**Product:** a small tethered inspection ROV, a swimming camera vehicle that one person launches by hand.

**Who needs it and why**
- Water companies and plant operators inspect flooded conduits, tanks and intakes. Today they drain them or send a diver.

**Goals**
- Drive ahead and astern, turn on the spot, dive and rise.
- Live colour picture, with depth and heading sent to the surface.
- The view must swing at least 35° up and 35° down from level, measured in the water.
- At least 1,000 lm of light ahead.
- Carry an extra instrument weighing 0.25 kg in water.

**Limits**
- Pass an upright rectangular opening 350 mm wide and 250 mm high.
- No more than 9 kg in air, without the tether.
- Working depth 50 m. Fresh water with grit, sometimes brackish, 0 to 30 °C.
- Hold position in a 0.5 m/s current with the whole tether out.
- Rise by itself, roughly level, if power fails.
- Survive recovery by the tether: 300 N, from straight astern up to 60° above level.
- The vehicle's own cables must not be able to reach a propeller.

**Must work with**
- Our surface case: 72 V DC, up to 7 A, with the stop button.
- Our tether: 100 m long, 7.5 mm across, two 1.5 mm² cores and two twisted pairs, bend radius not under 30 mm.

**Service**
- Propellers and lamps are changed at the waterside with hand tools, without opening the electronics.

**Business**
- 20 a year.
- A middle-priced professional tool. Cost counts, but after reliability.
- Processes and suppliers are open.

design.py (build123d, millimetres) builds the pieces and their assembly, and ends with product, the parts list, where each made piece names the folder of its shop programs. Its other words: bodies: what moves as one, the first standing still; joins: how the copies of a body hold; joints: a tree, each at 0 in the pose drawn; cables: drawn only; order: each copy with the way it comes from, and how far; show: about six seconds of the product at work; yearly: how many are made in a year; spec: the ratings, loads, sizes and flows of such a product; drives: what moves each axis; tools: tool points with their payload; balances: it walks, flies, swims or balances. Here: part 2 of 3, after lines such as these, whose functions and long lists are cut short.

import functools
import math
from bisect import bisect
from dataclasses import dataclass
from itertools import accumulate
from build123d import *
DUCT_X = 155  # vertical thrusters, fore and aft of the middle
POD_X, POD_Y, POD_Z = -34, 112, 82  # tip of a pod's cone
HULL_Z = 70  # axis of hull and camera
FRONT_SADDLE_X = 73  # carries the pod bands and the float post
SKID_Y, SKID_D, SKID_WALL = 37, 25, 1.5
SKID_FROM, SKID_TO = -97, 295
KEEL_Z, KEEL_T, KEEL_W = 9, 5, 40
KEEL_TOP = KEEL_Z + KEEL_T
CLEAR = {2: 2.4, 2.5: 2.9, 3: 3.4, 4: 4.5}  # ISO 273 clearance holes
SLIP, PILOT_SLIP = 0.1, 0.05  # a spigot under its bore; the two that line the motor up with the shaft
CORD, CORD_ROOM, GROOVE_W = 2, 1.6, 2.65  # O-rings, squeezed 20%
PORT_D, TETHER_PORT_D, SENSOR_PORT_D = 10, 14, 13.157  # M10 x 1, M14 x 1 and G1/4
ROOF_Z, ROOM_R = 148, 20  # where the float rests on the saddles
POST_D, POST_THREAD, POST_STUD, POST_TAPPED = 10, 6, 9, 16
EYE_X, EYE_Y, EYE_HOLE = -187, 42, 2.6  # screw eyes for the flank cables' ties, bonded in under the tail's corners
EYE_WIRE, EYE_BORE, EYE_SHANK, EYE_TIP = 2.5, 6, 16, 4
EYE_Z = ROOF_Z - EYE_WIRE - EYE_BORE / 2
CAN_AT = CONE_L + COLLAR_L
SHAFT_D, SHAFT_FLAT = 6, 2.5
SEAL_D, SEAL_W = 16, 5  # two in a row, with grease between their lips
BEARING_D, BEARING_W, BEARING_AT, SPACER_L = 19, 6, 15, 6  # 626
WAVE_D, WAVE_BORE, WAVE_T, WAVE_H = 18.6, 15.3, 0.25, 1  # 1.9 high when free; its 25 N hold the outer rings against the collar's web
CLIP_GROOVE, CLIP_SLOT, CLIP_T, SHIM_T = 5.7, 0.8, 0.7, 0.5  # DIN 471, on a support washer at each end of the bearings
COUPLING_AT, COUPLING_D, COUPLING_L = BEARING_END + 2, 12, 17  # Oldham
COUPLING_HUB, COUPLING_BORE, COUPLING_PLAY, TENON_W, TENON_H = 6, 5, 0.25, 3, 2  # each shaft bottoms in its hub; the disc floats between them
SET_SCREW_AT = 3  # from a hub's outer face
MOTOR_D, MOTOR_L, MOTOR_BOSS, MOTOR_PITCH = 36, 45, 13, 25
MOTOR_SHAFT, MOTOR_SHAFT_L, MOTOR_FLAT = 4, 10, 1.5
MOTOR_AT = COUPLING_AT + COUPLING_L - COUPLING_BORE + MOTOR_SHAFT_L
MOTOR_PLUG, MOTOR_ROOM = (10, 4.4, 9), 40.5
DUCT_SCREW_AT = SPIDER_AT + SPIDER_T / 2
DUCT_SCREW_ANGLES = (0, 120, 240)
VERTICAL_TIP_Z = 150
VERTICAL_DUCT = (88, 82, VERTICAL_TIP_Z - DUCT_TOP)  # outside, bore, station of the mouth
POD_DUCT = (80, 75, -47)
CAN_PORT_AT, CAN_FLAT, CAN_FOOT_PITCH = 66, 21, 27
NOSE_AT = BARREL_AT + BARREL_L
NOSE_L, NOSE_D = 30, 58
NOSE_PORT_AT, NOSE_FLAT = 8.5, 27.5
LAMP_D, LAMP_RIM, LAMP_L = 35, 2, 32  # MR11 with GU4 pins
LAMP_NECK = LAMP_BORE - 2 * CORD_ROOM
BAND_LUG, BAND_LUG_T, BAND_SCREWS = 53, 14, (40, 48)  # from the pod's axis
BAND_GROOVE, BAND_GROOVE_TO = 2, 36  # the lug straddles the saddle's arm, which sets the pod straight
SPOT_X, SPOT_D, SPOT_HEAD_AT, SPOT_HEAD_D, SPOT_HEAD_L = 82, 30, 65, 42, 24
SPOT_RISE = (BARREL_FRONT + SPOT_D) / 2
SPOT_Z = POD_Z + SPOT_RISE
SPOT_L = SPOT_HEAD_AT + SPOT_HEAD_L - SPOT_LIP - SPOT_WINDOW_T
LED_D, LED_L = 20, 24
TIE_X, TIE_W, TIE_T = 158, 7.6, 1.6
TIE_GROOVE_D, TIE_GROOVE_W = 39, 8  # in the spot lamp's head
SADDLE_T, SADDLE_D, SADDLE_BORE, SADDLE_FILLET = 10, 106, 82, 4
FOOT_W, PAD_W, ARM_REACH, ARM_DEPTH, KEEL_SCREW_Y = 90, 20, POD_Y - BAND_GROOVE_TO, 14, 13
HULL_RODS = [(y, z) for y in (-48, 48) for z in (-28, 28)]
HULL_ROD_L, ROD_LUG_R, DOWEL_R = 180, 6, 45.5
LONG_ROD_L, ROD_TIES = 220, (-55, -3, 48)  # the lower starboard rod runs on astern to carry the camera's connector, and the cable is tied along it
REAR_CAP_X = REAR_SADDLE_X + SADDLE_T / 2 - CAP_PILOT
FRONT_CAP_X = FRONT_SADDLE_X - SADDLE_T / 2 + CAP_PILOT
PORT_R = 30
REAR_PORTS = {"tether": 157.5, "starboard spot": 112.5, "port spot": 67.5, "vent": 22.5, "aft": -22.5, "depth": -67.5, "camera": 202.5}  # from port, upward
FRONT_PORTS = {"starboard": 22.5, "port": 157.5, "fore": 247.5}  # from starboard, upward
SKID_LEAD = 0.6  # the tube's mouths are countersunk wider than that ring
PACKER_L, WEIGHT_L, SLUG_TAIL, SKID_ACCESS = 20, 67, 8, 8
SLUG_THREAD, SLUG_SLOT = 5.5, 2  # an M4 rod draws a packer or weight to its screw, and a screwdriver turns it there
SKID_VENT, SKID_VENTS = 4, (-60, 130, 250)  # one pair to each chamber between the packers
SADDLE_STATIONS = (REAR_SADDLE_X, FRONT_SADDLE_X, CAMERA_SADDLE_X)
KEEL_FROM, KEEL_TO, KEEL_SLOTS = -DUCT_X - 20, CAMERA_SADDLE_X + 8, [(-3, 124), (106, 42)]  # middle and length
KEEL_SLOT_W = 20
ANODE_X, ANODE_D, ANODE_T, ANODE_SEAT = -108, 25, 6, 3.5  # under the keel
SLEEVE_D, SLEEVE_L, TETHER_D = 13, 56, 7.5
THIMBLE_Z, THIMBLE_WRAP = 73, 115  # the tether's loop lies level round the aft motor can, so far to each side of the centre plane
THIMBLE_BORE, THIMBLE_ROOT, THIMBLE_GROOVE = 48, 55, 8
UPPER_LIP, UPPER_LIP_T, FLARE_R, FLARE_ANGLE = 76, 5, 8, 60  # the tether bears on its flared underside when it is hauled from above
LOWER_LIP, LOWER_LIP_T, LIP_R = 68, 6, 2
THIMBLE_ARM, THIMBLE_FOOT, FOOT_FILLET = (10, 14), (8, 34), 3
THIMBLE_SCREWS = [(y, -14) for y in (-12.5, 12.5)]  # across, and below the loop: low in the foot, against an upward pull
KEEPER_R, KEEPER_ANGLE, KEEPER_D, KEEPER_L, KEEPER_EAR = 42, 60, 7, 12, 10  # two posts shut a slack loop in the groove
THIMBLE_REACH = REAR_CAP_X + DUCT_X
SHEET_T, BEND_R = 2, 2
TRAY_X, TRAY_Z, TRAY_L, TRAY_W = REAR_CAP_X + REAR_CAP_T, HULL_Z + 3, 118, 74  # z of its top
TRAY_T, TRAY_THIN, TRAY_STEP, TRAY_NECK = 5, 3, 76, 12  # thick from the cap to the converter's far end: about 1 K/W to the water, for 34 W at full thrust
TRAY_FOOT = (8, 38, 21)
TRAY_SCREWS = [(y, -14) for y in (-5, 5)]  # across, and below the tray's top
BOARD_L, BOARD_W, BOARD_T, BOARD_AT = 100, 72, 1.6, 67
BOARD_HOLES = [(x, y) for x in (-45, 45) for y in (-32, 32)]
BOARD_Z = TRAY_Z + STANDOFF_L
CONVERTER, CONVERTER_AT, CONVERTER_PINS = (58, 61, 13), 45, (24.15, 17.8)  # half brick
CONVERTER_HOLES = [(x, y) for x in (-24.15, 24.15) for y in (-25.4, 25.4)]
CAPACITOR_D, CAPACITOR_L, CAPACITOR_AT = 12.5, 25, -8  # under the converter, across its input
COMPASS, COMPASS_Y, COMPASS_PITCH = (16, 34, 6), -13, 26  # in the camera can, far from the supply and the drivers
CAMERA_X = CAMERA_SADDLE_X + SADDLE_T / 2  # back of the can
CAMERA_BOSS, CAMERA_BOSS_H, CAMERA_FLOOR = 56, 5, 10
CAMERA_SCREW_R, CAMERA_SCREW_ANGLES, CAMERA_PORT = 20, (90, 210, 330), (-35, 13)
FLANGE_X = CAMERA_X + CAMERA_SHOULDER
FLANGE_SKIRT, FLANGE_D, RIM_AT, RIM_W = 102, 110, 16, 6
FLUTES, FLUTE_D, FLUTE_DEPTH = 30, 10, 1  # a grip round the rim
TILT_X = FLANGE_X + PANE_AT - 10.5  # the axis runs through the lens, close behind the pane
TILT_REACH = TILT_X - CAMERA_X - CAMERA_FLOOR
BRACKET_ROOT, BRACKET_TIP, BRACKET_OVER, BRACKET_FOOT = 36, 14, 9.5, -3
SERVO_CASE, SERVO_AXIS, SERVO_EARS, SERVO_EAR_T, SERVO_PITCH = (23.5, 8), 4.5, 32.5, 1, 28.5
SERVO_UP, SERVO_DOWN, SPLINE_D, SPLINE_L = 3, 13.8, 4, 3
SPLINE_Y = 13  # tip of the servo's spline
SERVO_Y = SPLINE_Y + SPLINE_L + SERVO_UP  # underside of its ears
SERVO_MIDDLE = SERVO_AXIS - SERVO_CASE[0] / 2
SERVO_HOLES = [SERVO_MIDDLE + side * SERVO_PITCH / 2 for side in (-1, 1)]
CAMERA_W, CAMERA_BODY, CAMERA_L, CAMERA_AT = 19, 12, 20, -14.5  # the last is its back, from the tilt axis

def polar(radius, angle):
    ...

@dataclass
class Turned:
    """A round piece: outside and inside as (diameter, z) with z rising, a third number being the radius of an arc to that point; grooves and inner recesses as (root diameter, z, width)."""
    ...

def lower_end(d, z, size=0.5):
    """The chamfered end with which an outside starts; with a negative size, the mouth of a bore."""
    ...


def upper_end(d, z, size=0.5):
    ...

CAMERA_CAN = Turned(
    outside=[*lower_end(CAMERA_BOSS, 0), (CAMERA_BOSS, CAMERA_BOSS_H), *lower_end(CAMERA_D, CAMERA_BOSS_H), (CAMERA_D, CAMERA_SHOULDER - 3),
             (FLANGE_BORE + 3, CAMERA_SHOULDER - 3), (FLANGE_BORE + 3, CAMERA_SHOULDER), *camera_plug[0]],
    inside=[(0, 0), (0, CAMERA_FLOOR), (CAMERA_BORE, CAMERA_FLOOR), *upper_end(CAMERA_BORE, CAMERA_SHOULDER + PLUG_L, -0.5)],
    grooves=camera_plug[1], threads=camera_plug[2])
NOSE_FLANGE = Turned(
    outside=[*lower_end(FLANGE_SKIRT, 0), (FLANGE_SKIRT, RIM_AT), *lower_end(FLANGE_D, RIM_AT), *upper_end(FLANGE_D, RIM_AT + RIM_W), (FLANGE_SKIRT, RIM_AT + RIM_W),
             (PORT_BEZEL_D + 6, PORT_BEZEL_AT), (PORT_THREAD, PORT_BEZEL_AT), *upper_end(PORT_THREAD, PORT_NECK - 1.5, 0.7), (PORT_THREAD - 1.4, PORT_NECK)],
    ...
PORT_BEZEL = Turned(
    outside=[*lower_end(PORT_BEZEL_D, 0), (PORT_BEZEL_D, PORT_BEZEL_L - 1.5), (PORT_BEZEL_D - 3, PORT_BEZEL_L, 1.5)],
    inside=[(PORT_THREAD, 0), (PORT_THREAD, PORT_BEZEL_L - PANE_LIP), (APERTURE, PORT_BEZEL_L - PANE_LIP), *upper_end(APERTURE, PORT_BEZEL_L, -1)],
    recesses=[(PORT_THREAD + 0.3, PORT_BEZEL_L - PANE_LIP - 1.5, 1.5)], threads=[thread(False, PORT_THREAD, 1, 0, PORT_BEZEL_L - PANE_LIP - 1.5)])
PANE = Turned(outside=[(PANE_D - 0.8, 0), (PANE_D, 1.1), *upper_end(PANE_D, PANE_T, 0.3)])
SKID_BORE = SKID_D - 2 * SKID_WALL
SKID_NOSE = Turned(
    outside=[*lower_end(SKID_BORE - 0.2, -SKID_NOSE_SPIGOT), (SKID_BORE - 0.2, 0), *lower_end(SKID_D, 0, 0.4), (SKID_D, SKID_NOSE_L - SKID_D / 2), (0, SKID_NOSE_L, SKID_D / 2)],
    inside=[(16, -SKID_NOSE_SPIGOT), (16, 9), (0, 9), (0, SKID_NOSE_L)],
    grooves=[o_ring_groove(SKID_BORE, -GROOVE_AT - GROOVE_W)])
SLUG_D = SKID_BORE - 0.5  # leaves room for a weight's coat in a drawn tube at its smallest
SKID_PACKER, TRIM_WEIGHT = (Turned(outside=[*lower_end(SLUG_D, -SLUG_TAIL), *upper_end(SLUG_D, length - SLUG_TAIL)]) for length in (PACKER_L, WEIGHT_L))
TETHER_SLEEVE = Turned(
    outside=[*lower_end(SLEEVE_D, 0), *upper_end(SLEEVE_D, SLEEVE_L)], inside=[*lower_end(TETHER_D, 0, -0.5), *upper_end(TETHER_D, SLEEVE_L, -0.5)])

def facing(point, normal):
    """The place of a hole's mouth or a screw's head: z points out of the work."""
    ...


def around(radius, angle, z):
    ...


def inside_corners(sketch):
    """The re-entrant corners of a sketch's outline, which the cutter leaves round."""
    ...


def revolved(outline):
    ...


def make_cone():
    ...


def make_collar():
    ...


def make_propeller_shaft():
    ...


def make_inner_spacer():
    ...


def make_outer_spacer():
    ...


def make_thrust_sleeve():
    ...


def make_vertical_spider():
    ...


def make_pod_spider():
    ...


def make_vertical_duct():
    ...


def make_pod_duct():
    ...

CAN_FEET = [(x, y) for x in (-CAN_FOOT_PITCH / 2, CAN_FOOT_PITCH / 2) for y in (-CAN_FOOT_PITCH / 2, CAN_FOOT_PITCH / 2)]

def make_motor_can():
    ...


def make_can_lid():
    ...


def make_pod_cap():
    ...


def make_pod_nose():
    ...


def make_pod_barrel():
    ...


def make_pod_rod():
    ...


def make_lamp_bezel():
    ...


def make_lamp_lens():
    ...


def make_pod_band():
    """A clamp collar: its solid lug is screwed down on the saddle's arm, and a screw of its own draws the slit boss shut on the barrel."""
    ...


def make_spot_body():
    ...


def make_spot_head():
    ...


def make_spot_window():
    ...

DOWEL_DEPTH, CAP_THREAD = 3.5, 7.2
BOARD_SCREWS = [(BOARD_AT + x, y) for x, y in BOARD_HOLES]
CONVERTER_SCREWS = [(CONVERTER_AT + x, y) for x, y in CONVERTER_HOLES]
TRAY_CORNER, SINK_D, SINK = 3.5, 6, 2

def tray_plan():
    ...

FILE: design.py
def make_tray():
    """A cold shelf, its top on z = 0: the converter lies under it and the drivers' pads on it, and its foot is bolted on paste to the rear cap."""
    with BuildPart() as tray:
        extrude(tray_plan(), -TRAY_T)
        Box(*TRAY_FOOT, align=(Align.MIN, Align.CENTER, Align.MAX))
        with Locations((TRAY_STEP, 0, -TRAY_THIN)):
            Box(TRAY_L, TRAY_W, TRAY_T, align=(Align.MIN, Align.CENTER, Align.MAX), mode=Mode.SUBTRACT)
        with Locations(*CONVERTER_SCREWS):
            CounterBoreHole(CLEAR[3] / 2, SINK_D / 2, SINK, TRAY_T)
        with Locations(*BOARD_SCREWS):
            Hole(3 / 2, TRAY_T)
        with Locations(*[facing((0, y, z), (1, 0, 0)) for y, z in TRAY_SCREWS]):
            Hole(CLEAR[4] / 2, TRAY_FOOT[0])
    return tray.part


BOARD_CORNER, BOARD_HOLE = 3, 3.2


def make_control_board():
    with BuildPart() as board:
        with BuildSketch():
            RectangleRounded(BOARD_L, BOARD_W, BOARD_CORNER)
            with Locations(*BOARD_HOLES):
                Circle(BOARD_HOLE / 2, mode=Mode.SUBTRACT)
        extrude(amount=BOARD_T)
    return board.part


# ================================================================ frame; a saddle's x points to port and its y up from the hull's axis
SOLE = KEEL_TOP - HULL_Z
SKID_SEAT = SKID_D - HULL_Z
PAD = ROOF_Z - HULL_Z
ARM_TOP = POD_Z - BAND_LUG_T / 2 + BAND_GROOVE - HULL_Z
KEEL_THREAD, SKID_THREAD = 7.5, 9
ARM_SCREWS = [side * (POD_Y - r) for side in (-1, 1) for r in BAND_SCREWS]
CAMERA_SCREWS = [polar(CAMERA_SCREW_R, a) for a in CAMERA_SCREW_ANGLES]


def saddle_outline(kind):
    with BuildSketch() as plate:
        if kind == "camera":
            Polygon((-FOOT_W / 2, SOLE), (FOOT_W / 2, SOLE), (FOOT_W / 2, SOLE + 24), (23, -20), (23, -6), (6, 26), (-6, 26), (-23, -6), (-23, -20), (-FOOT_W / 2, SOLE + 24), align=None)
        else:
            Circle(SADDLE_D / 2)
            with Locations((0, SOLE)):
                Rectangle(FOOT_W, 28, align=(Align.CENTER, Align.MIN))
            Rectangle(PAD_W, PAD, align=(Align.CENTER, Align.MIN))
            with Locations(*HULL_RODS):
                Circle(ROD_LUG_R)
        if kind == "front":
            with Locations((0, ARM_TOP)):
                Rectangle(2 * ARM_REACH, ARM_DEPTH, align=(Align.CENTER, Align.MAX))
        fillet(inside_corners(plate.sketch_local), SADDLE_FILLET)
        with Locations(*[(side * SKID_Y, SKID_SEAT - SKID_D / 2) for side in (-1, 1)]):
            Circle(SKID_D / 2, mode=Mode.SUBTRACT)
    return plate.sketch


def saddle_taps(kind):
    """Tapped holes in a saddle's edge: mouth, way in, diameter, depth."""
    taps = [((side * KEEL_SCREW_Y, SOLE, 0), (0, 1, 0), 4, KEEL_THREAD) for side in (-1, 1)]
    taps += [((side * SKID_Y, SKID_SEAT, 0), (0, 1, 0), 4, SKID_THREAD) for side in (-1, 1)]
    if kind == "front":
        taps += [((y, ARM_TOP, 0), (0, -1, 0), 4, ARM_DEPTH) for y in ARM_SCREWS] + [((0, PAD, 0), (0, -1, 0), POST_THREAD, POST_STUD + 2)]
    return taps


def saddle_holes(kind):
    """Holes through a saddle, by diameter."""
    return {CLEAR[4]: CAMERA_SCREWS if kind == "camera" else HULL_RODS}


def dowel_socket(kind):
    """The blind hole that shuts a cap's dowel in: mouth, way in, diameter, depth."""
    inward = 1 if kind == "front" else -1
    return (0, DOWEL_R, -inward * SADDLE_T / 2), (0, 0, inward), 3.1, DOWEL_DEPTH


def saddle(kind):
    with BuildPart() as plate:
        extrude(saddle_outline(kind), SADDLE_T / 2, both=True)
        if kind != "camera":
            Hole(SADDLE_BORE / 2)
        for d, places in saddle_holes(kind).items():
            with Locations(*places):
                Hole(d / 2)
        for mouth, way, d, depth in saddle_taps(kind) + ([] if kind == "camera" else [dowel_socket(kind)]):
            with Locations(facing(mouth, -Vector(way))):
                Hole(d / 2, depth)
    return plate.part


def make_front_saddle():
    return saddle("front")


def make_rear_saddle():
    return saddle("rear")


def make_camera_saddle():
    return saddle("camera")


KEEL_HOLES = [(x, side * KEEL_SCREW_Y) for x in SADDLE_STATIONS for side in (-1, 1)] + [(at + x, y) for at in (DUCT_X, -DUCT_X) for x, y in CAN_FEET]


def keel_plan():
    with BuildSketch() as plan:
        with Locations(((KEEL_FROM + KEEL_TO) / 2, 0)):
            RectangleRounded(KEEL_TO - KEEL_FROM, KEEL_W, 6)
        for x, length in KEEL_SLOTS:
            with Locations((x, 0)):
                SlotOverall(length, KEEL_SLOT_W, mode=Mode.SUBTRACT)
    return plan.sketch


def make_keel():
    with BuildPart() as keel:
        extrude(keel_plan(), KEEL_T)
        with Locations(*KEEL_HOLES):
            Hole(CLEAR[4] / 2)
        with Locations((ANODE_X, 0)):
            Hole(4 / 2)
    return keel.part


def make_skid():
    """A tube that floods from below and vents above; its screws go in through the wider holes."""
    with BuildPart() as skid:
        with BuildSketch(Plane.YZ.offset(SKID_FROM)):
            Circle(SKID_D / 2)
            Circle(SKID_BORE / 2, mode=Mode.SUBTRACT)
        extrude(amount=SKID_TO - SKID_FROM)
        chamfer(skid.edges().filter_by(GeomType.CIRCLE).group_by(SortBy.RADIUS)[0], SKID_LEAD)
        with Locations(*[(x, 0, 0) for x in SADDLE_STATIONS]):
            Cylinder(CLEAR[4] / 2, SKID_D, align=(Align.CENTER, Align.CENTER, Align.MIN), mode=Mode.SUBTRACT)
            Cylinder(SKID_ACCESS / 2, SKID_D, align=(Align.CENTER, Align.CENTER, Align.MAX), mode=Mode.SUBTRACT)
        with Locations(*[(x, 0, 0) for x in SKID_VENTS]):
            Hole(SKID_VENT / 2)
    return skid.part


def make_skid_nose():
    return revolved(SKID_NOSE)


def slug(outline):
    """Lies in a skid, and spreads its screw's pull over the tube's wall."""
    with BuildPart() as piece:
        revolve(outline.section(), Axis.Z)
        with Locations(around(SLUG_D / 2, 0, 0)):
            CounterBoreHole(CLEAR[4] / 2, SKID_ACCESS / 2, SLUG_D / 2)
        with Locations((0, 0, outline.outside[-1][1])):
            Hole(4 / 2, SLUG_THREAD)
            Box(SLUG_D, SLUG_SLOT, 2 * SLUG_SLOT, mode=Mode.SUBTRACT)  # in line with the cross hole
    return piece.part


def make_skid_packer():
    return slug(SKID_PACKER)


def make_trim_weight():
    return slug(TRIM_WEIGHT)


def make_tether_sleeve():
    return revolved(TETHER_SLEEVE)


THIMBLE_TOP, SPOOL_BOTTOM = THIMBLE_GROOVE / 2 + UPPER_LIP_T, -THIMBLE_GROOVE / 2 - LOWER_LIP_T
THIMBLE_DECK = -THIMBLE_GROOVE / 2 - LIP_R  # top of the arm and of the keepers' ears
THIMBLE_BOTTOM, FOOT_AT = THIMBLE_DECK - THIMBLE_ARM[1], THIMBLE_REACH - THIMBLE_FOOT[0]
KEEPERS = [polar(KEEPER_R, angle) for angle in (-KEEPER_ANGLE, KEEPER_ANGLE)]


def lip_flare(angle):
    """Radius and height of the upper lip's underside, where it has turned up by an angle."""
    rise, run = polar(FLARE_R, angle)
    return UPPER_LIP / 2 - polar(FLARE_R, FLARE_ANGLE)[1] + run, THIMBLE_GROOVE / 2 + FLARE_R - rise


def spool_section():
    bore, root, half = THIMBLE_BORE / 2, THIMBLE_ROOT / 2, THIMBLE_GROOVE / 2
    with BuildSketch(Plane.XZ) as section:
        with BuildLine():
            Polyline(lip_flare(FLARE_ANGLE), (UPPER_LIP / 2, THIMBLE_TOP), (bore, THIMBLE_TOP), (bore, SPOOL_BOTTOM), (LOWER_LIP / 2, SPOOL_BOTTOM), (LOWER_LIP / 2, THIMBLE_DECK))
            RadiusArc((LOWER_LIP / 2, THIMBLE_DECK), (LOWER_LIP / 2 - LIP_R, -half), -LIP_R)
            Polyline((LOWER_LIP / 2 - LIP_R, -half), (root, -half), (root, half), lip_flare(0))
            RadiusArc(lip_flare(0), lip_flare(FLARE_ANGLE), -FLARE_R)
        make_face()
    return section.sketch


def thimble_plan(ring):
    """The arm and its foot; with the ring, also the lower lip and the keepers' ears."""
    with BuildSketch() as plan:
        with Locations((THIMBLE_REACH, 0)):
            Rectangle(THIMBLE_REACH, THIMBLE_ARM[0], align=(Align.MAX, Align.CENTER))
            Rectangle(*THIMBLE_FOOT, align=(Align.MAX, Align.CENTER))
        if ring:
            Circle(LOWER_LIP / 2)
            for angle in (-KEEPER_ANGLE, KEEPER_ANGLE):
                with Locations(polar(KEEPER_R / 2, angle)):
                    SlotCenterToCenter(KEEPER_R, KEEPER_EAR, rotation=angle)
        fillet(inside_corners(plan.sketch_local), SADDLE_FILLET)
    return plan.sketch


def make_tether_thimble():
    """A spool round the aft motor can. It holds the tether's loop, which lies on z = 0, at four diameters' radius; a deep arm passes a pull from astern or from above to the rear cap."""
    arm, deck, section = thimble_plan(False), thimble_plan(True), spool_section()
    with BuildPart() as thimble:
        extrude(arm.moved(Pos(0, 0, THIMBLE_BOTTOM)), THIMBLE_TOP - THIMBLE_BOTTOM, dir=(0, 0, 1))
        with BuildSketch(Plane.XZ) as over_arm:
            with Locations((FOOT_AT, THIMBLE_DECK)):
                Rectangle(THIMBLE_REACH, UPPER_LIP, align=(Align.MAX, Align.MIN))
            fillet(over_arm.vertices(), FOOT_FILLET)
        extrude(amount=THIMBLE_FOOT[1], both=True, mode=Mode.SUBTRACT)
        extrude(deck.moved(Pos(0, 0, SPOOL_BOTTOM)), THIMBLE_DECK - SPOOL_BOTTOM, dir=(0, 0, 1))
        revolve(section, Axis.Z)
        Hole(THIMBLE_BORE / 2)
        with Locations(*KEEPERS):
            Hole(4 / 2, -SPOOL_BOTTOM)
        with Locations(*[facing((THIMBLE_REACH, y, z), (1, 0, 0)) for y, z in THIMBLE_SCREWS]):
            Hole(CLEAR[4] / 2, THIMBLE_FOOT[0])
    return thimble.part


# ================================================================ camera
CAMERA_THREAD, BRACKET_THREAD, COMPASS_THREAD = 7.2, 5.5, 4
BRACKET_SCREWS = [(3, side * 13) for side in (-1, 1)]
COMPASS_SCREWS = [(COMPASS_Y, side * COMPASS_PITCH / 2) for side in (-1, 1)]


def make_camera_can():
    with BuildPart() as can:
        revolve(CAMERA_CAN.section(), Axis.Z)
        with Locations(*CAMERA_SCREWS):
            Hole(4 / 2, CAMERA_THREAD)
        with Locations(*[(x, y, CAMERA_FLOOR) for x, y in BRACKET_SCREWS]):
            Hole(3 / 2, BRACKET_THREAD)
        with Locations(*[(x, y, CAMERA_FLOOR) for x, y in COMPASS_SCREWS]):
            Hole(2 / 2, COMPASS_THREAD)
        with Locations(CAMERA_PORT):
            Hole(PORT_D / 2, CAMERA_FLOOR + 1)
    return can.part


FLUTE_R = (FLANGE_D + FLUTE_D) / 2 - FLUTE_DEPTH


def make_nose_flange():
    with BuildPart() as flange:
        revolve(NOSE_FLANGE.section(), Axis.Z)
        with PolarLocations(FLUTE_R, FLUTES):
            Hole(FLUTE_D / 2)
    return flange.part


def make_port_bezel():
    return revolved(PORT_BEZEL)


def make_pane():
    return revolved(PANE)


SERVO_ARM_Y = SERVO_Y - SERVO_EAR_T  # outer face of the bracket's servo arm
SERVO_WINDOW = tuple(size + 0.5 for size in SERVO_CASE)


BRACKET_TAPER = (10, TILT_REACH - 26)  # where the arm narrows, from the can's floor


def bracket_side(start):
    """The arm as seen from the side, from x = start to its tip, with the servo's window."""
    half = [(start, BRACKET_ROOT / 2), (BRACKET_TAPER[0], BRACKET_ROOT / 2), (BRACKET_TAPER[1], BRACKET_TIP / 2), (TILT_REACH + BRACKET_OVER, BRACKET_TIP / 2)]
    with BuildSketch() as side:
        Polygon(*[(x, -z) for x, z in half], *reversed(half), align=None)
        fillet(side.vertices().group_by(Axis.X)[-1], TRAY_CORNER)
        with Locations((TILT_REACH + SERVO_MIDDLE, 0)):
            Rectangle(*SERVO_WINDOW, mode=Mode.SUBTRACT)
    return side.sketch


def make_camera_bracket():
    """An L on the can's floor (x = 0), with the servo at the end of its arm."""
    end, side = TILT_REACH + BRACKET_OVER, Plane.XZ * bracket_side(0)
    with BuildPart() as bracket:
        with BuildSketch():
            with BuildLine():
                FilletPolyline((0, BRACKET_FOOT), (0, SERVO_ARM_Y), (end, SERVO_ARM_Y), radius=BEND_R + SHEET_T)
                FilletPolyline((SHEET_T, BRACKET_FOOT), (SHEET_T, SERVO_ARM_Y - SHEET_T), (end, SERVO_ARM_Y - SHEET_T), radius=BEND_R)
                Line((0, BRACKET_FOOT), (SHEET_T, BRACKET_FOOT))
                Line((end, SERVO_ARM_Y), (end, SERVO_ARM_Y - SHEET_T))
            make_face()
        extrude(amount=BRACKET_ROOT / 2, both=True)
        extrude(side, SERVO_Y, both=True, mode=Mode.INTERSECT)
        with Locations(*[facing((TILT_REACH + x, SERVO_ARM_Y, 0), (0, 1, 0)) for x in SERVO_HOLES]):
            Hole(2 / 2, 2 * SHEET_T)
        with Locations(*[facing((0, y, z), (1, 0, 0)) for y, z in BRACKET_SCREWS]):
            Hole(CLEAR[3] / 2, 2 * SHEET_T)
    return bracket.part


CAMERA_HOLES = [(side * 6, 0) for side in (-1, 1)]  # in its back
HORN_W, HORN_L, HORN_WEB, HORN_T = 6, 6, 1.5, 3.5
CRADLE_W, CRADLE_T, CHEEK = 12, 2.5, (SPLINE_Y - 2 * HORN_WEB, SPLINE_Y + HORN_WEB)


def make_camera_cradle():
    """An L that tilts about y: the camera is screwed to its back, and its cheek is pocketed for the servo's horn."""
    with BuildPart() as cradle:
        with BuildSketch(Plane.XZ.offset(-CHEEK[1])):
            Circle(CRADLE_W / 2)
            Rectangle(-CAMERA_AT, CRADLE_W, align=(Align.MAX, Align.CENTER))
        extrude(amount=CHEEK[1] - CHEEK[0])
        with Locations((CAMERA_AT, CHEEK[1], 0)):
            Box(CRADLE_T, CHEEK[1] + CAMERA_W / 2, CRADLE_W, align=(Align.MAX, Align.MAX, Align.CENTER))
        with BuildSketch(Plane.XZ.offset(HORN_WEB - SPLINE_Y)):
            with Locations((-HORN_L / 2, 0)):
                SlotCenterToCenter(HORN_L, HORN_W + 0.2)
        extrude(amount=-HORN_T, mode=Mode.SUBTRACT)
        with Locations(facing((0, CHEEK[0], 0), (0, 1, 0)), *[facing((CAMERA_AT, y, z), (1, 0, 0)) for y, z in CAMERA_HOLES]):
            Hole(CLEAR[2] / 2, CRADLE_T)
    return cradle.part

# ================================================================ bought parts
ABOVE, BELOW = (Align.CENTER, Align.CENTER, Align.MIN), (Align.CENTER, Align.CENTER, Align.MAX)
KEY = {2: 1.5, 2.5: 2, 3: 2.5, 4: 3}


def hexagon(across_flats, z):
    with BuildSketch(Plane.XY.offset(z)) as sketch:
        RegularPolygon(across_flats / 2, 6, major_radius=False)
    return sketch.sketch


def shank(d, length):
    return [*lower_end(d, -length, 0.12 * d), (d, 0)]


def make_cap_screw(d, length):
    """ISO 4762"""
    head = {2: 3.8, 2.5: 4.5, 3: 5.5, 4: 7}[d]
    with BuildPart() as screw:
        revolve(Turned([*shank(d, length), (head, 0), *upper_end(head, d, 0.08 * d)]).section(), Axis.Z)
        extrude(hexagon(KEY[d], d), -0.5 * d, mode=Mode.SUBTRACT)
    return screw.part


def make_button_screw(d, length):
    """ISO 7380"""
    head, high, key = {3: (5.7, 1.65, 2), 4: (7.6, 2.2, 2.5)}[d]
    with BuildPart() as screw:
        revolve(Turned([*shank(d, length), (head, 0), (head, 0.15 * high), (key + 0.6, high, 0.6 * head)]).section(), Axis.Z)
        extrude(hexagon(key, high), -0.6 * high, mode=Mode.SUBTRACT)
    return screw.part


def make_set_screw(length):
    """ISO 4026 M3"""
    with BuildPart() as screw:
        revolve(Turned(shank(3, length)).section(), Axis.Z)
        extrude(hexagon(1.5, 0), -0.39 * length, mode=Mode.SUBTRACT)
    return screw.part


def make_dome_nut(d, flats, crown, height, tapped):
    """DIN 1587, or with a locking insert DIN 986"""
    with BuildPart() as nut:
        extrude(hexagon(flats, 0), 0.8 * d)
        revolve(Turned([(crown, 0), (crown, height - crown / 2), (0, height, crown / 2)]).section(), Axis.Z)
        Hole(d / 2, tapped)
    return nut.part


def make_lock_nut():
    """ISO 10511 M4"""
    with BuildPart() as nut:
        extrude(hexagon(7, 0), 3.2)
        revolve(Turned([(6.6, 3.2), (6.6, 4.5), (5.6, 5)]).section(), Axis.Z)
        Hole(2)
    return nut.part


def make_ring(outside, bore, width):
    """A washer, a bearing's ring or a spacer, standing on z = 0."""
    return revolved(Turned([(outside, 0), (outside, width)], [(bore, 0), (bore, width)]))


def make_pin(d, length):
    """ISO 2338"""
    return revolved(Turned([*lower_end(d, 0, 0.1 * d), *upper_end(d, length, 0.1 * d)]))


def make_hull_rod(length):
    return revolved(Turned(shank(4, length)))


def make_screw_eye():
    """The eye stands in the xz plane about the origin, its shank upward."""
    bend, wire = (EYE_BORE + EYE_WIRE) / 2, EYE_WIRE / 2
    with BuildPart() as eye:
        Torus(bend, wire, rotation=(90, 0, 0))
        revolve(Turned([(1, bend), (EYE_WIRE, bend + wire), (EYE_WIRE, bend + wire + EYE_SHANK - EYE_TIP), (0.3, bend + wire + EYE_SHANK)]).section(), Axis.Z)
    return eye.part


def make_o_ring(bore, cord=CORD):
    with BuildPart() as ring:
        Torus((bore + cord) / 2, cord / 2)
    return ring.part


def make_circlip():
    """DIN 471, sprung into its groove."""
    inner, lug, gap = CLIP_GROOVE / 2, 2.7, 1.5
    with BuildPart() as clip:
        with BuildSketch():
            with Locations((0, 0.26)):
                Circle(inner + 1.04)
            with Locations((0, -0.6 * inner)):
                Rectangle(gap + 4.8, inner + lug, align=(Align.CENTER, Align.MAX))
            Circle(inner + lug, mode=Mode.INTERSECT)
            Circle(inner, mode=Mode.SUBTRACT)
            Rectangle(gap, inner + 2 * lug, align=(Align.CENTER, Align.MAX), mode=Mode.SUBTRACT)
            with Locations((-1.95, -3.9), (1.95, -3.9)):
                Circle(0.6, mode=Mode.SUBTRACT)  # for the pliers
        extrude(amount=CLIP_T)
    return clip.part


def make_wave_washer():
    """Three waves, at its working height."""
    wave, turns = (WAVE_H - WAVE_T) / 2, range(0, 360, 10)
    edges = [Edge.make_spline([(*polar(d / 2, a), wave + polar(wave, 3 * a)[0]) for a in turns], periodic=True) for d in (WAVE_BORE, WAVE_D)]
    with BuildPart() as washer:
        extrude(Face.make_surface_from_curves(*edges), amount=WAVE_T, dir=(0, 0, 1))
    return washer.part


def make_shaft_seal():
    """The sprung lip faces the water, at z = 0."""
    return revolved(Turned(
        outside=[*lower_end(SEAL_D, 0, 0.4), *upper_end(SEAL_D, SEAL_W, 0.4)],
        inside=[(13.4, 0), (13.4, 3.6), (10.2, 3.6), (11, 1.8), (10.2, 0.4), (9.2, 0.4), (SHAFT_D, 1.5), (8.8, 3.6), (9, SEAL_W)]))


def make_coupling_hub(bore):
    """Outer face on z = 0, with a blind bore, a set screw's hole, and a tenon along x."""
    with BuildPart() as hub:
        Cylinder(COUPLING_D / 2, COUPLING_HUB + TENON_H, align=ABOVE)
        with Locations(*[(0, side * (TENON_W + COUPLING_D) / 2, COUPLING_HUB) for side in (-1, 1)]):
            Box(COUPLING_D, COUPLING_D, TENON_H, align=ABOVE, mode=Mode.SUBTRACT)
        Hole(bore / 2, COUPLING_BORE)
        with Locations(around(COUPLING_D / 2, 0, SET_SCREW_AT)):
            Hole(3 / 2, COUPLING_D / 2)
    return hub.part


def make_coupling_disc():
    """Slotted along x below and along y above; its middle on z = 0."""
    thick = COUPLING_L - 2 * (COUPLING_HUB + COUPLING_PLAY)
    with BuildPart() as disc:
        Cylinder(COUPLING_D / 2, thick)
        with Locations((0, 0, -thick / 2), Location((0, 0, thick / 2), (0, 0, 90))):
            Box(COUPLING_D, TENON_W, 2 * TENON_H, mode=Mode.SUBTRACT)
    return disc.part


def make_motor():
    """Front face on z = 0, a socket in the middle of its back."""
    with BuildPart() as motor:
        revolve(Turned([(MOTOR_BOSS, -2), (MOTOR_BOSS, 0), *lower_end(MOTOR_D, 0), *upper_end(MOTOR_D, MOTOR_L, 1)]).section(), Axis.Z)
        Hole(MOTOR_SHAFT / 2 + 0.03, 20)
        with Locations(*[(side * MOTOR_PITCH / 2, 0, 0) for side in (-1, 1)]):
            Hole(3 / 2, 4.5)
        with BuildSketch(Plane.XY.offset(MOTOR_L)):
            Rectangle(MOTOR_PLUG[0] + 2, MOTOR_PLUG[1] + 2)
            Rectangle(MOTOR_PLUG[0], MOTOR_PLUG[1] - 0.04, mode=Mode.SUBTRACT)  # grips its plug
        extrude(amount=MOTOR_PLUG[2] / 2)
    return motor.part


def make_block(length, width, height):
    """A plug or a gap pad, standing on z = 0."""
    with BuildPart() as block:
        Box(length, width, height, align=ABOVE)
    return block.part


def make_motor_shaft():
    with BuildPart() as shaft:
        revolve(Turned([*lower_end(MOTOR_SHAFT, -MOTOR_SHAFT_L, 0.3), (MOTOR_SHAFT, 19.9)]).section(), Axis.Z)
        with Locations((MOTOR_FLAT, 0, -4)):
            Box(2, MOTOR_SHAFT, MOTOR_SHAFT_L, align=(Align.MIN, Align.CENTER, Align.MAX), mode=Mode.SUBTRACT)
    return shaft.part


PORT_STUD, PORT_H, PORT_CORD, PORT_CORD_ROOM = 8, 18, 1.5, 1.15
HEX_TOP, SOCKET_H, PLUG_TOP = 8, 16, 34  # over a port's seat: a fitting's hexagon, a bulkhead socket, and the cable's plug on it


def make_port_fitting(d, flats, bore, height=PORT_H):
    """A potted cable penetrator, a bulkhead socket, a plug or a sensor: it seats on z = 0, with an O-ring in its flange."""
    with BuildPart() as fitting:
        revolve(Turned([*lower_end(d, -PORT_STUD), (d, PORT_CORD_ROOM), (d + 3.9, PORT_CORD_ROOM), (d + 3.9, 0), (d + 5.5, 0), (d + 5.5, 3), (d + 1, 3), *upper_end(d + 1, height, 1)]).section(), Axis.Z)
        extrude(hexagon(flats, 3), HEX_TOP - 3)
        if bore:
            Hole(bore / 2)
    return fitting.part


def make_cable_plug(d, bore):
    """Moulded on its cable; its locking sleeve turns freely, and screws on a bulkhead socket that seats on z = 0."""
    sleeve_end = SOCKET_H + 6
    return revolved(Turned(
        outside=[*lower_end(d + 4, HEX_TOP + 1), *upper_end(d + 4, sleeve_end), (d + 1, sleeve_end), (bore + 2, PLUG_TOP)],
        inside=[(d + 1, HEX_TOP + 1), (d + 1, SOCKET_H), (bore, SOCKET_H), (bore, PLUG_TOP)]))


def make_lamp():
    """Front face on z = 0."""
    with BuildPart() as lamp:
        revolve(Turned([(14, -LAMP_L), (14, 8 - LAMP_L), (LAMP_NECK, -LAMP_RIM - 2.5, 34), (LAMP_NECK, -LAMP_RIM), (LAMP_D, -LAMP_RIM), (LAMP_D, 0)]).section(), Axis.Z)
        with Locations((-2, 0, -LAMP_L), (2, 0, -LAMP_L)):
            Cylinder(0.5, 6, align=BELOW)
    return lamp.part


def make_lamp_holder():
    with BuildPart() as holder:
        Cylinder(17 / 2, 10, align=BELOW)
        with Locations((-2, 0), (2, 0)):
            Hole(0.5, 7)
    return holder.part


def make_led_module():
    """Front face on z = 0."""
    return revolved(Turned([(LED_D, -LED_L), (LED_D, 0)], [(0, -LED_L), (0, -9), (5, -9), (LED_D - 2, 0)]))


def make_converter():
    """Base plate on z = 0."""
    with BuildPart() as brick:
        with BuildSketch():
            RectangleRounded(*CONVERTER[:2], 2)
        extrude(amount=-CONVERTER[2])
        with Locations(*CONVERTER_HOLES):
            Hole(3 / 2, 6)
        with Locations(*[(end * CONVERTER_PINS[0], side * CONVERTER_PINS[1], -CONVERTER[2]) for end in (-1, 1) for side in (-1, 1)]):
            Cylinder(1, 4, align=BELOW)
    return brick.part


def make_capacitor():
    return revolved(Turned([*lower_end(CAPACITOR_D, -CAPACITOR_L / 2), *upper_end(CAPACITOR_D, CAPACITOR_L / 2)]))


def make_compass():
    with BuildPart() as module:
        Box(*COMPASS[:2], 2.5, align=ABOVE)
        Box(COMPASS[0], 18, COMPASS[2], align=ABOVE)
        with Locations(*[(0, side * COMPASS_PITCH / 2) for side in (-1, 1)]):
            Hole(CLEAR[2] / 2)
    return module.part


def make_camera():
    """Its back on z = 0."""
    with BuildPart() as camera:
        with BuildSketch():
            RectangleRounded(CAMERA_W, CAMERA_W, 2)
        extrude(amount=CAMERA_BODY)
        revolve(Turned([(12, CAMERA_BODY), (12, 15), (14, 15), *upper_end(14, CAMERA_L - 0.8), (9, CAMERA_L - 0.8), (0, CAMERA_L, 14)]).section(), Axis.Z)
        with Locations(*CAMERA_HOLES):
            Hole(2 / 2, 4)
    return camera.part


def make_servo():
    """Underside of the ears on z = 0, output along z."""
    with BuildPart() as case:
        with Locations((SERVO_MIDDLE, 0, -SERVO_DOWN)):
            Box(*SERVO_CASE, SERVO_UP + SERVO_DOWN, align=ABOVE)
        fillet(case.edges().filter_by(Axis.Z), 0.6)
        with Locations((SERVO_MIDDLE, 0)):
            Box(SERVO_EARS, SERVO_CASE[1], SERVO_EAR_T, align=ABOVE)
        with Locations(*[(x, 0) for x in SERVO_HOLES]):
            Hole(2.1 / 2)
        with Locations((0, 0, SERVO_UP)):
            Hole(SPLINE_D / 2 + 0.05, 2)
    return case.part


SPLINE_TOP = SERVO_UP + SPLINE_L


def make_servo_output():
    return revolved(Turned([(SPLINE_D, SPLINE_TOP - 5), (SPLINE_D, SPLINE_TOP)], [(0, SPLINE_TOP - 5), (0, SPLINE_TOP - 4), (2, SPLINE_TOP - 4), (2, SPLINE_TOP)]))


def make_servo_horn():
    """Outer face on z = 0, its splined socket below."""
    with BuildPart() as horn:
        with BuildSketch():
            with Locations((-HORN_L / 2, 0)):
                SlotCenterToCenter(HORN_L, HORN_W)
        extrude(amount=-HORN_T)
        with Locations(back(-HORN_T)):
            CounterBoreHole(CLEAR[2] / 2, SPLINE_D / 2 - 0.03, HORN_T - HORN_WEB)
    return horn.part


def make_anode():
    return revolved(Turned([(ANODE_D, 0), (ANODE_D - 2, ANODE_T)], [(CLEAR[4], 0), (CLEAR[4], ANODE_SEAT), (8.5, ANODE_SEAT), (8.5, ANODE_T)]))


def make_lashing(first, second, apart, thick, wide, head):
    """A cable tie drawn tight round two round things of these diameters, one at the origin and one apart along y, with its ratchet beyond that one."""
    with BuildPart() as tie:
        for grow, mode in ((thick, Mode.ADD), (0, Mode.SUBTRACT)):
            low, high = first / 2 + grow, second / 2 + grow
            lean = math.degrees(math.asin((low - high) / apart))
            (x0, y0), (x1, y1) = polar(low, lean), polar(high, lean)
            with BuildSketch():
                with BuildLine():
                    Line((x0, y0), (x1, apart + y1))
                    ThreePointArc((x1, apart + y1), (0, apart + high), (-x1, apart + y1))
                    Line((-x1, apart + y1), (-x0, y0))
                    ThreePointArc((-x0, y0), (0, -low), (x0, y0))
                make_face()
            extrude(amount=wide / 2, both=True, mode=mode)
        with Locations((0, apart + second / 2 + thick - 0.1, 0)):
            Box(*head, align=(Align.CENTER, Align.MIN, Align.CENTER))
    return tie.part


def make_spot_tie():
    """Round the pod's nose, and in the groove of the spot lamp's head above it. The ratchet stands on the groove's shoulders."""
    return make_lashing(NOSE_D, TIE_GROOVE_D, SPOT_RISE, TIE_T, TIE_W, (11, 5, 11))


def make_marker_tie():
    """Round the camera's connector and the long rod under it."""
    return make_lashing(CONNECTOR_D, 4, CONNECTOR_RISE, 1.2, 3.6, (5.5, 4, 5.5))


def make_cable_tie(long, wide, strap):
    """Drawn round a bundle of that size, which runs along z."""
    with BuildPart() as tie:
        with BuildSketch():
            RectangleRounded(long + 2.4, wide + 2.4, wide / 2 + 1.1)
            RectangleRounded(long, wide, wide / 2 - 0.1, mode=Mode.SUBTRACT)
        extrude(amount=strap / 2, both=True)
        with Locations((long / 2 + 0.3, 0)):
            Box(strap, 1.5 * strap, 1.6 * strap, align=(Align.MIN, Align.CENTER, Align.CENTER))
            Box(2.4 * strap, 1.2, strap, align=(Align.MIN, Align.CENTER, Align.CENTER))
    return tie.part


CONNECTOR_X, CONNECTOR_L, CONNECTOR_D = -163, 52, 14
CONNECTOR_RISE = (CONNECTOR_D + 4) / 2  # it lies on the long rod


def make_connector():
    """A mated pair of underwater in-line connectors with its locking nut."""
    with BuildPart() as connector:
        revolve(Turned([*lower_end(9, 0), (9, 12), (CONNECTOR_D, 12), *upper_end(CONNECTOR_D, CONNECTOR_L, 1)]).section(), Axis.Z)
        extrude(hexagon(17, 12), 9)
        Hole(5 / 2)
    return connector.part


# ================================================================ places
def frame(origin, z_dir, x_dir):
    return Location(Plane(origin=origin, z_dir=z_dir, x_dir=x_dir))


def up(z, turn=0):
    return Location((0, 0, z), (0, 0, turn))


def back(z, x=0, y=0):
    """At z, facing down the axis."""
    return Location((x, y, z), (180, 0, 0))


def point(place, x=0, y=0, z=0):
    return [round(v, 2) for v in (place * Pos(x, y, z)).position]


def way(place, x=0, y=0, z=1):
    return [round(v, 4) for v in (place * Pos(x, y, z)).position - place.position]


SIDES = (-1, 1)  # starboard, port
THRUSTERS = ("fore", "aft", "starboard", "port")
verticals = [frame((x, 0, VERTICAL_TIP_Z), (0, 0, -1), (1, 0, 0)) for x in (DUCT_X, -DUCT_X)]
pods = [frame((POD_X, side * POD_Y, POD_Z), (1, 0, 0), (0, side, 0)) for side in SIDES]
drives = verticals + pods
clocked = lambda angles: [place * up(0, angle) for place, angle in zip(drives, angles)]
collars, spiders, rotors = clocked((90, 90, -60, 60)), clocked((0, 32, -28, 152)), clocked((90, -46, 25, 25))
cans = [place * up(CAN_AT, -90) for place in verticals]
motor_backs = [place * up(MOTOR_AT + MOTOR_L) for place in collars]
motor_hubs = [place * up(COUPLING_AT + COUPLING_L, 90) * back(0) for place in rotors]
noses = [place * up(NOSE_AT) for place in pods]
bands = [frame((FRONT_SADDLE_X, side * POD_Y, POD_Z), (side, 0, 0), (0, side, 0)) for side in SIDES]
spots = [frame((SPOT_X, side * POD_Y, SPOT_Z), (1, 0, 0), (0, 1, 0)) for side in SIDES]
on_hull = lambda x: frame((x, 0, HULL_Z), (1, 0, 0), (0, 1, 0))
rear_cap, front_cap = on_hull(REAR_CAP_X), frame((FRONT_CAP_X, 0, HULL_Z), (-1, 0, 0), (0, -1, 0))
camera_can, flange = on_hull(CAMERA_X), on_hull(FLANGE_X)
tray, tilt = Pos(TRAY_X, 0, TRAY_Z), Pos(TILT_X, 0, HULL_Z)
board, converter = Pos(TRAY_X + BOARD_AT, 0, BOARD_Z), tray * Pos(CONVERTER_AT, 0, -TRAY_T)
capacitor = converter * facing((CAPACITOR_AT, 0, -CONVERTER[2] - CAPACITOR_D / 2), (0, 1, 0))
thimble, compass = Pos(-DUCT_X, 0, THIMBLE_Z), camera_can * Pos(COMPASS_Y, 0, CAMERA_FLOOR)
servo = tilt * frame((0, SERVO_Y, 0), (0, -1, 0), (1, 0, 0))
rear_ports = {name: rear_cap * back(0, *polar(PORT_R, angle)) for name, angle in REAR_PORTS.items()}
front_ports = {name: front_cap * back(0, *polar(PORT_R, angle)) for name, angle in FRONT_PORTS.items()}
unit_ports = {
    **{name: place * frame((CAN_FLAT, 0, CAN_PORT_AT), (1, 0, 0), (0, 1, 0)) for name, place in zip(THRUSTERS, cans)},
    **{name: place * frame((-NOSE_FLAT, 0, NOSE_PORT_AT), (-1, 0, 0), (0, 1, 0)) for name, place in zip(THRUSTERS[2:], noses)},
    **{f"{name} spot": place * back(0) for name, place in zip(THRUSTERS[2:], spots)}}
camera_port = camera_can * back(CAMERA_BOSS_H, *CAMERA_PORT)
hull_ports = {**{name: rear_ports[name] for name in ("starboard spot", "port spot", "aft", "camera")}, **front_ports}
penetrators, sockets = [camera_port, *hull_ports.values()], list(unit_ports.values())
small_ports = [*penetrators, *sockets, rear_ports["vent"]]
duct_screws = [place * around(duct[0] / 2, a, DUCT_SCREW_AT) for place, duct in zip(spiders, [VERTICAL_DUCT] * 2 + [POD_DUCT] * 2) for a in DUCT_SCREW_ANGLES]
skid_ends = [facing((x, side * SKID_Y, SKID_D / 2), (out, 0, 0)) for side in SIDES for x, out in ((SKID_FROM, -1), (SKID_TO, 1))]
skid_seats = [(x, side * SKID_Y, (SKID_D + SKID_BORE - SLUG_D) / 2) for side in SIDES for x in SADDLE_STATIONS]
sleeve = frame((-249, -34, 100), (1, 0.07, 0), (0, 0, 1))
rod_line = lambda x: on_hull(x) * Pos(*HULL_RODS[0])
connector = rod_line(CONNECTOR_X) * Pos(0, CONNECTOR_RISE) * up(0, 180)
rod_ties = [rod_line(x) * up(0, 180) * Pos(2.5, 0) for x in ROD_TIES]
tether_ties = [frame((-283, -28, 139), (0.76, 0.36, 0.54), (-0.16, -0.71, 0.69)), frame((-230, 6, 111), (0.72, 0.39, -0.57), (0.67, -0.24, 0.7))]
eyes = [Location((EYE_X, side * EYE_Y, EYE_Z), (0, 0, turn)) for side, turn in zip(SIDES, (245, 65))]
tail_tie, port_tie = eyes[0] * Pos(9.8, 0), eyes[1] * frame((0, 0, -6.9), (1, 0, 0), (0, 0, -1))
PLUG_H = 12
SOCKETS = {  # keyed sockets on the control board
    "starboard": (43, -17.5), "fore": (43, 0), "port": (43, 17.5), "aft": (-43, 20), "supply": (-43, -19), "spots": (-44, 6),
    "tether": (-45, -7), "camera": (-35, -10.5), "depth": (-35, 4)}


# ================================================================ cables
def lead(d, finish, *points):
    """A cable through points; a point given as (place, direction) keeps that direction, and (place, direction, body) moves with that body."""
    places = [Vector(*p) if len(p) == 3 and not isinstance(p[0], (list, tuple)) else Vector(*p[0]) for p in points]
    through = []
    for k, (given, at) in enumerate(zip(points, places)):
        before, after = places[max(k - 1, 0)], places[min(k + 1, len(places) - 1)]
        legs = [leg.normalized() for leg in (at - before, after - at) if leg.length]
        fixed = isinstance(given[0], (list, tuple))
        heading = Vector(*given[1]) if fixed else sum(legs, Vector())
        through.append([given[2] if fixed and len(given) == 3 else "frame", [round(v, 2) for v in at], [round(v, 3) for v in heading.normalized()]])
    return {"d": d, "finish": finish, "through": through}


def leaving(port):
    return [(point(port, z=z), way(port)) for z in (-PORT_STUD, PORT_H)]


def entering(port):
    return [(point(port, z=z), way(port, z=-1)) for z in (PORT_H, -PORT_STUD)]


def plugged(port):
    return [(point(port, z=z), way(port, z=-1)) for z in (PLUG_TOP, SOCKET_H)]


def inward(port, x=0):
    """Where a core leaves a fitting's potting."""
    return point(port, x, 0, -PORT_STUD), way(port, z=-1)


def to_socket(name, across=0):
    x, y = SOCKETS[name]
    return [(point(board, x, y + across, z), DOWN) for z in (BOARD_T + PLUG_H, BOARD_T)]


def over_board(port, y, name):
    """From a penetrator up past the board's end at y, and in an arch down into a socket."""
    (start, heading), plug = inward(port), to_socket(name)
    rise = Vector(start[0] + 10.5 * heading[0], y, plug[0][0][2])
    span = Vector(plug[0][0]) - rise
    crown = rise + span / 2 + Vector(0, 0, min(span.length / 2, 13))
    return [(start, heading), ((rise.X, start[1], start[2] + 10.5), UP), (tuple(rise), UP), (tuple(crown), tuple(span)), *plug]


def under_crown(port, rise_y, out_y, back_y, z, name):
    """From a front penetrator astern over the board and forward again: slack for the tray to be drawn 140 astern, which brings the plug out of the tube."""
    (start, _), plug = inward(port), to_socket(name)
    x, turn, bend = start[0] - 10.5, -18, 10.5
    socket = Vector(plug[0][0])
    rise = [((x, rise_y, z - bend), UP)] if z - start[2] > 3 * bend else []
    return [(start, ASTERN), ((x, start[1], start[2] + bend), UP), *rise, ((x - bend, rise_y, z), ASTERN), ((turn, out_y, z), ASTERN),
            ((turn - abs(out_y - back_y) / 2, (out_y + back_y) / 2, z), (0, back_y - out_y, 0)), ((turn, back_y, z), AHEAD), ((socket.X - 13, back_y, z), AHEAD), *plug]


def coil(place, radius, heights, start, sweep):
    """Slack that is wound about a place's z axis, from an angle through a sweep, between two heights."""
    steps = math.ceil(abs(sweep) / 90)
    climb = (heights[1] - heights[0]) / math.radians(abs(sweep))
    angles = [(start + sweep * k / steps, heights[0] + (heights[1] - heights[0]) * k / steps) for k in range(steps + 1)]
    return [(point(place, *polar(radius, a), z), way(place, *polar(radius, a + math.copysign(90, sweep)), climb)) for a, z in angles]


def to_motor(k, phase):
    return point(motor_backs[k], 3 * phase, 0, MOTOR_PLUG[2]), way(motor_backs[k], z=-1)


BLACK, PURPLE, YELLOW = "black rubber", "#7a3d96 plastic", "#d8c520 plastic"
CORES = ((-1, "red plastic"), (1, "black plastic"))
PHASES = ((-1, "blue plastic"), (0, "white plastic"), (1, "green plastic"))
AHEAD, ASTERN, UP, DOWN = (1, 0, 0), (-1, 0, 0), (0, 0, 1), (0, 0, -1)


def outer_cables():
    sleeve_ends = [(point(sleeve, z=z), way(sleeve)) for z in (0, SLEEVE_L)]
    connector_ends = [(point(connector, z=z), way(connector)) for z in (0, CONNECTOR_L)]
    strand = lambda tie, side: (point(tie, side * TETHER_D / 2), way(tie, z=-side))
    held = lambda tie, x: (point(tie, x), way(tie))
    loop = coil(thimble, (THIMBLE_ROOT + TETHER_D) / 2, (0, 0), -THIMBLE_WRAP, 2 * THIMBLE_WRAP)
    return [
        # The tether passes round the thimble, whose friction takes most of the pull, and is tied back to itself, so that its plug carries none.
        lead(TETHER_D, YELLOW, (-413, 90, 303), (-410, 41, 246), (-395, 2, 198), (-373, -35, 147), (-349, -44, 123), (-322, -36, 121), *[strand(tie, -1) for tie in tether_ties],
             ((-211, 6, 84), (0.75, -0.4, -0.5)), ((-190, -14, 75), (0.45, -0.6, -0.15)), *loop, ((-194, 21, 78), (-0.9, -0.1, 0.42)), *[strand(tie, 1) for tie in reversed(tether_ties)],
             ((-293, -39, 122), (0, -0.18, -1)), ((-278, -38, 99), (0.9, 0.2, -0.35)), *sleeve_ends, ((-160, -30, 95), (1, 0.05, -0.2)), ((-136, -29.5, 89), (0.9, 0.05, -0.35)), *plugged(rear_ports["tether"])),
        lead(6, BLACK, *leaving(rear_ports["starboard spot"]), (-122, -23, 103), (-150, -39, 110), (-178, -49, 118), held(tail_tie, 4.9),
             (-175, -61, 168), (-146, -67, 174), (-116, -73, 172), (-80, -82, 160), (-40, -90, 143), (-9, -95, 133), (18, -102, 128), *plugged(unit_ports["starboard spot"])),
        lead(6, BLACK, *leaving(rear_ports["port spot"]), ((-114, 4, 103), (-0.9, -0.85, 0.5)), (-129, -20, 115), (-147, -33, 118), (-177, -43, 121), held(tail_tie, -1.2), ((-202, -37, 163), (-0.5, 1, 0.25)),
             (-209, -7, 158), (-203, 17, 146), held(port_tie, 1.5), (-175, 68, 143), (-153, 88, 153), (-116, 101, 157), (-78, 113, 152), (-30, 118, 138), (15, 115, 128), *plugged(unit_ports["port spot"])),
        # Behind its connector the camera's cable turns at three diameters' radius
        lead(5, PURPLE, *leaving(rear_ports["camera"]), (-128, -28, 44), ((CONNECTOR_X, -28, 27), ASTERN), ((CONNECTOR_X - 15.6, -38, 39), (0, -5, 6)), *connector_ends,
             ((-90, -56, 47), (0.9, -0.35, -0.25)), (-75, -57, 44), *[held(tie, 2) for tie in rod_ties], ((73, -57.5, 42), AHEAD), (122, -52, 52), (153, -40, 72), *entering(camera_port)),
        lead(5, BLACK, *leaving(rear_ports["aft"]), (-113, 33, 52), ((-121, 55, 39), (0, 1, -0.2)), ((-138, 72, 36), ASTERN), *plugged(unit_ports["aft"])),
        lead(5, BLACK, *leaving(front_ports["fore"]), (110, 22, 41), ((121, 55, 37), (0, 1, 0)), ((138, 72, 36), AHEAD), *plugged(unit_ports["fore"])),
        *[lead(6, BLACK, *leaving(front_ports[name]), ((129.5, side * 30.5, POD_Z), AHEAD), *plugged(unit_ports[name])) for side, name in zip(SIDES, THRUSTERS[2:])]]


def inner_cables():
    cores = []
    for phase, colour in PHASES:
        for k, name in enumerate(THRUSTERS[:2]):  # vertical motors: slack to bring the plug out of the can's foot
            slack = coil(cans[k], 11, (CAN_PORT_AT + 7 + 1.5 * phase,) * 2, 90, 270)
            cores.append(lead(1.3, colour, inward(unit_ports[name], 1.4 * phase), *slack, (point(cans[k], 5 - 0.5 * phase, 5.5, CAN_PORT_AT + 6.5 + phase), way(cans[k], -1, -0.2, -0.3)), to_motor(k, phase)))
        for k, name, nose in zip((2, 3), THRUSTERS[2:], noses):  # pod motors: slack to draw the nose off
            slack = coil(nose, 19, (-20 + 2 * phase, -42 + 2 * phase), 240, 360)
            cores.append(lead(1.3, colour, inward(unit_ports[name], 1.4 * phase), (point(nose, -13, 1.4 * phase - 4, 0), way(nose, 0, -0.4, -1)), *slack,
                              (point(nose, 3, -10, -48 + 2 * phase), way(nose, 0, 1, -0.6)), to_motor(k, phase)))
    for side, colour in CORES:
        for name, nose, spot in zip(THRUSTERS[2:], noses, spots):  # pod lamps and spot lamps
            port, holder = unit_ports[name], NOSE_L + CORD_ROOM - LAMP_L - 10
            cores.append(lead(1.2, colour, inward(port, 2.8 * side), (point(nose, -14, side * 2, 3), ASTERN), (point(nose, -12, side * 2, holder - 22), ASTERN),
                              (point(nose, -6, side * 2, holder - 28), way(nose, 1, 0, 0)), (point(nose, 0, side * 2, holder - 22), AHEAD), (point(nose, 0, side * 2, holder), AHEAD)))
            slack = coil(spot, 6.5, (PORT_STUD + 15, SPOT_L - LED_L - 15), 90 + 90 * side, 360)
            cores.append(lead(1.6, colour, inward(unit_ports[f"{name} spot"], -side), point(spot, -4 * side, 3.5 * side, PORT_STUD + 9.5), *slack,
                              point(spot, -3.5 * side, -4 * side, SPOT_L - LED_L - 9), (point(spot, 0, -3 * side, SPOT_L - LED_L), AHEAD)))
        pin = lambda end, drop=4: point(converter, end * CONVERTER_PINS[0], side * CONVERTER_PINS[1], -CONVERTER[2] - drop)
        fall, across = -22.8 + 1.4 * side, [((-60, -10, 41), (0.1, 1, 0)), ((-53, 9, 41), (0.6, 0.8, 0))] if side > 0 else [((-54.5, -21, 43), (0.9, 0.4, 0))]
        cores.append(lead(2.6, colour, inward(rear_ports["tether"], 1.5 * side), ((-61.5, fall - 3, 73), (0, 0.3, -1)), ((-62, fall, 51), DOWN), *across, (pin(-1), UP)))
        cores.append(lead(0.8, colour, (point(capacitor, z=CAPACITOR_L / 2), (0, 1, 0)), *([(-37, 17, 47), (-41, 8, 47), (-42, -10, 48)] if side < 0 else []), pin(-1, 3)))
        cores.append(lead(2.6, colour, (pin(1), DOWN), ((-9, side * 14 - 5, 41), (-1, -0.6 - 0.4 * side, 0)), (-22 + 2 * side, -26 + 2 * side, 46), (-26 + 2 * side, -39, 60),
                          ((-28 + 2 * side, -41, 78), UP), (-36 + side, -31 + side, 99), *to_socket("supply", 2.5 * side)))
    looms = [
        *[lead(3, BLACK, *under_crown(front_ports[name], *way_back, name)) for name, way_back in {
            "starboard": (-26, -29, -9, 102), "port": (26, 29, 9, 102), "fore": (13, 13, -8, 107)}.items()],
        lead(3, BLACK, *over_board(rear_ports["aft"], 30, "aft")),
        lead(3, PURPLE, *over_board(rear_ports["camera"], -30, "camera")),
        lead(2.4, BLACK, inward(rear_ports["port spot"]), ((-54, 10, 99), AHEAD), *to_socket("spots", 2.5)),
        lead(2.4, BLACK, inward(rear_ports["starboard spot"]), (-56, -4, 100), *to_socket("spots", -2.5)),
        lead(2.4, YELLOW, inward(rear_ports["tether"]), (-60, -24.5, 87), ((-53.5, -14, 98), (0.55, 0.8, 0.1)), *to_socket("tether")),
        lead(2, BLACK, inward(rear_ports["depth"]), (-62, 18, 45), ((-60.5, 23, 62), UP), (-58, 17, 96), (-46, 11, 104), *to_socket("depth")),
        lead(1.6, BLACK, inward(camera_port, -1.5), (217, -28, 79), (218, -18, 73), (point(compass, z=COMPASS[2]), ASTERN)),
        # The camera's lead hangs in a loop that gives it the whole tilt.
        lead(1.6, BLACK, inward(camera_port), (221, -35, 77), (228, -31, 58), (240, -28, 49), (252, -28, 57), (258, -25, 67), (point(tilt, -8, -CAMERA_W / 2 - 6), (0, 1, 0), "camera"), (point(tilt, -8, -CAMERA_W / 2), (0, 1, 0), "camera")),
        lead(1.6, "red plastic", inward(camera_port, 1.5), (217, -26, 91), (221, 8, 92), (228, 26, 82), (point(servo, SERVO_AXIS - SERVO_CASE[0], 0, 4 - SERVO_DOWN), AHEAD))]
    return cores + looms


# ================================================================ assembly
if __name__ == "__main__":
    cone, collar, shaft, wave_washer, can_lid = make_cone(), make_collar(), make_propeller_shaft(), make_wave_washer(), make_can_lid()
    shaft_hub, motor_hub, disc, motor_plug = make_coupling_hub(SHAFT_D), make_coupling_hub(MOTOR_SHAFT), make_coupling_disc(), make_block(*MOTOR_PLUG)
    inner_spacer, outer_spacer, thrust_sleeve = make_inner_spacer(), make_outer_spacer(), make_thrust_sleeve()
    motor, motor_shaft, seal, circlip, shim = make_motor(), make_motor_shaft(), make_shaft_seal(), make_circlip(), make_ring(10, SHAFT_D + SLIP, SHIM_T)
    inner_ring, outer_ring = make_ring(10.2, SHAFT_D, BEARING_W), make_ring(BEARING_D, 10.3, BEARING_W)
    vertical_spider, pod_spider, vertical_duct, pod_duct, motor_can = make_vertical_spider(), make_pod_spider(), make_vertical_duct(), make_pod_duct(), make_motor_can()
    pod_cap, barrel, pod_nose, pod_rod, band = make_pod_cap(), make_pod_barrel(), make_pod_nose(), make_pod_rod(), make_pod_band()
    lamp, lamp_holder, lens, bezel = make_lamp(), make_lamp_holder(), make_lamp_lens(), make_lamp_bezel()
    spot_body, spot_head, spot_window, led, spot_tie = make_spot_body(), make_spot_head(), make_spot_window(), make_led_module(), make_spot_tie()
    skid, skid_nose, packer, weight, hull_rod = make_skid(), make_skid_nose(), make_skid_packer(), make_trim_weight(), make_hull_rod(HULL_ROD_L)
    keeper, screw_eye, cable_tie = make_ring(KEEPER_D, 4.2, KEEPER_L), make_screw_eye(), make_cable_tie(9, 6, 3.6)
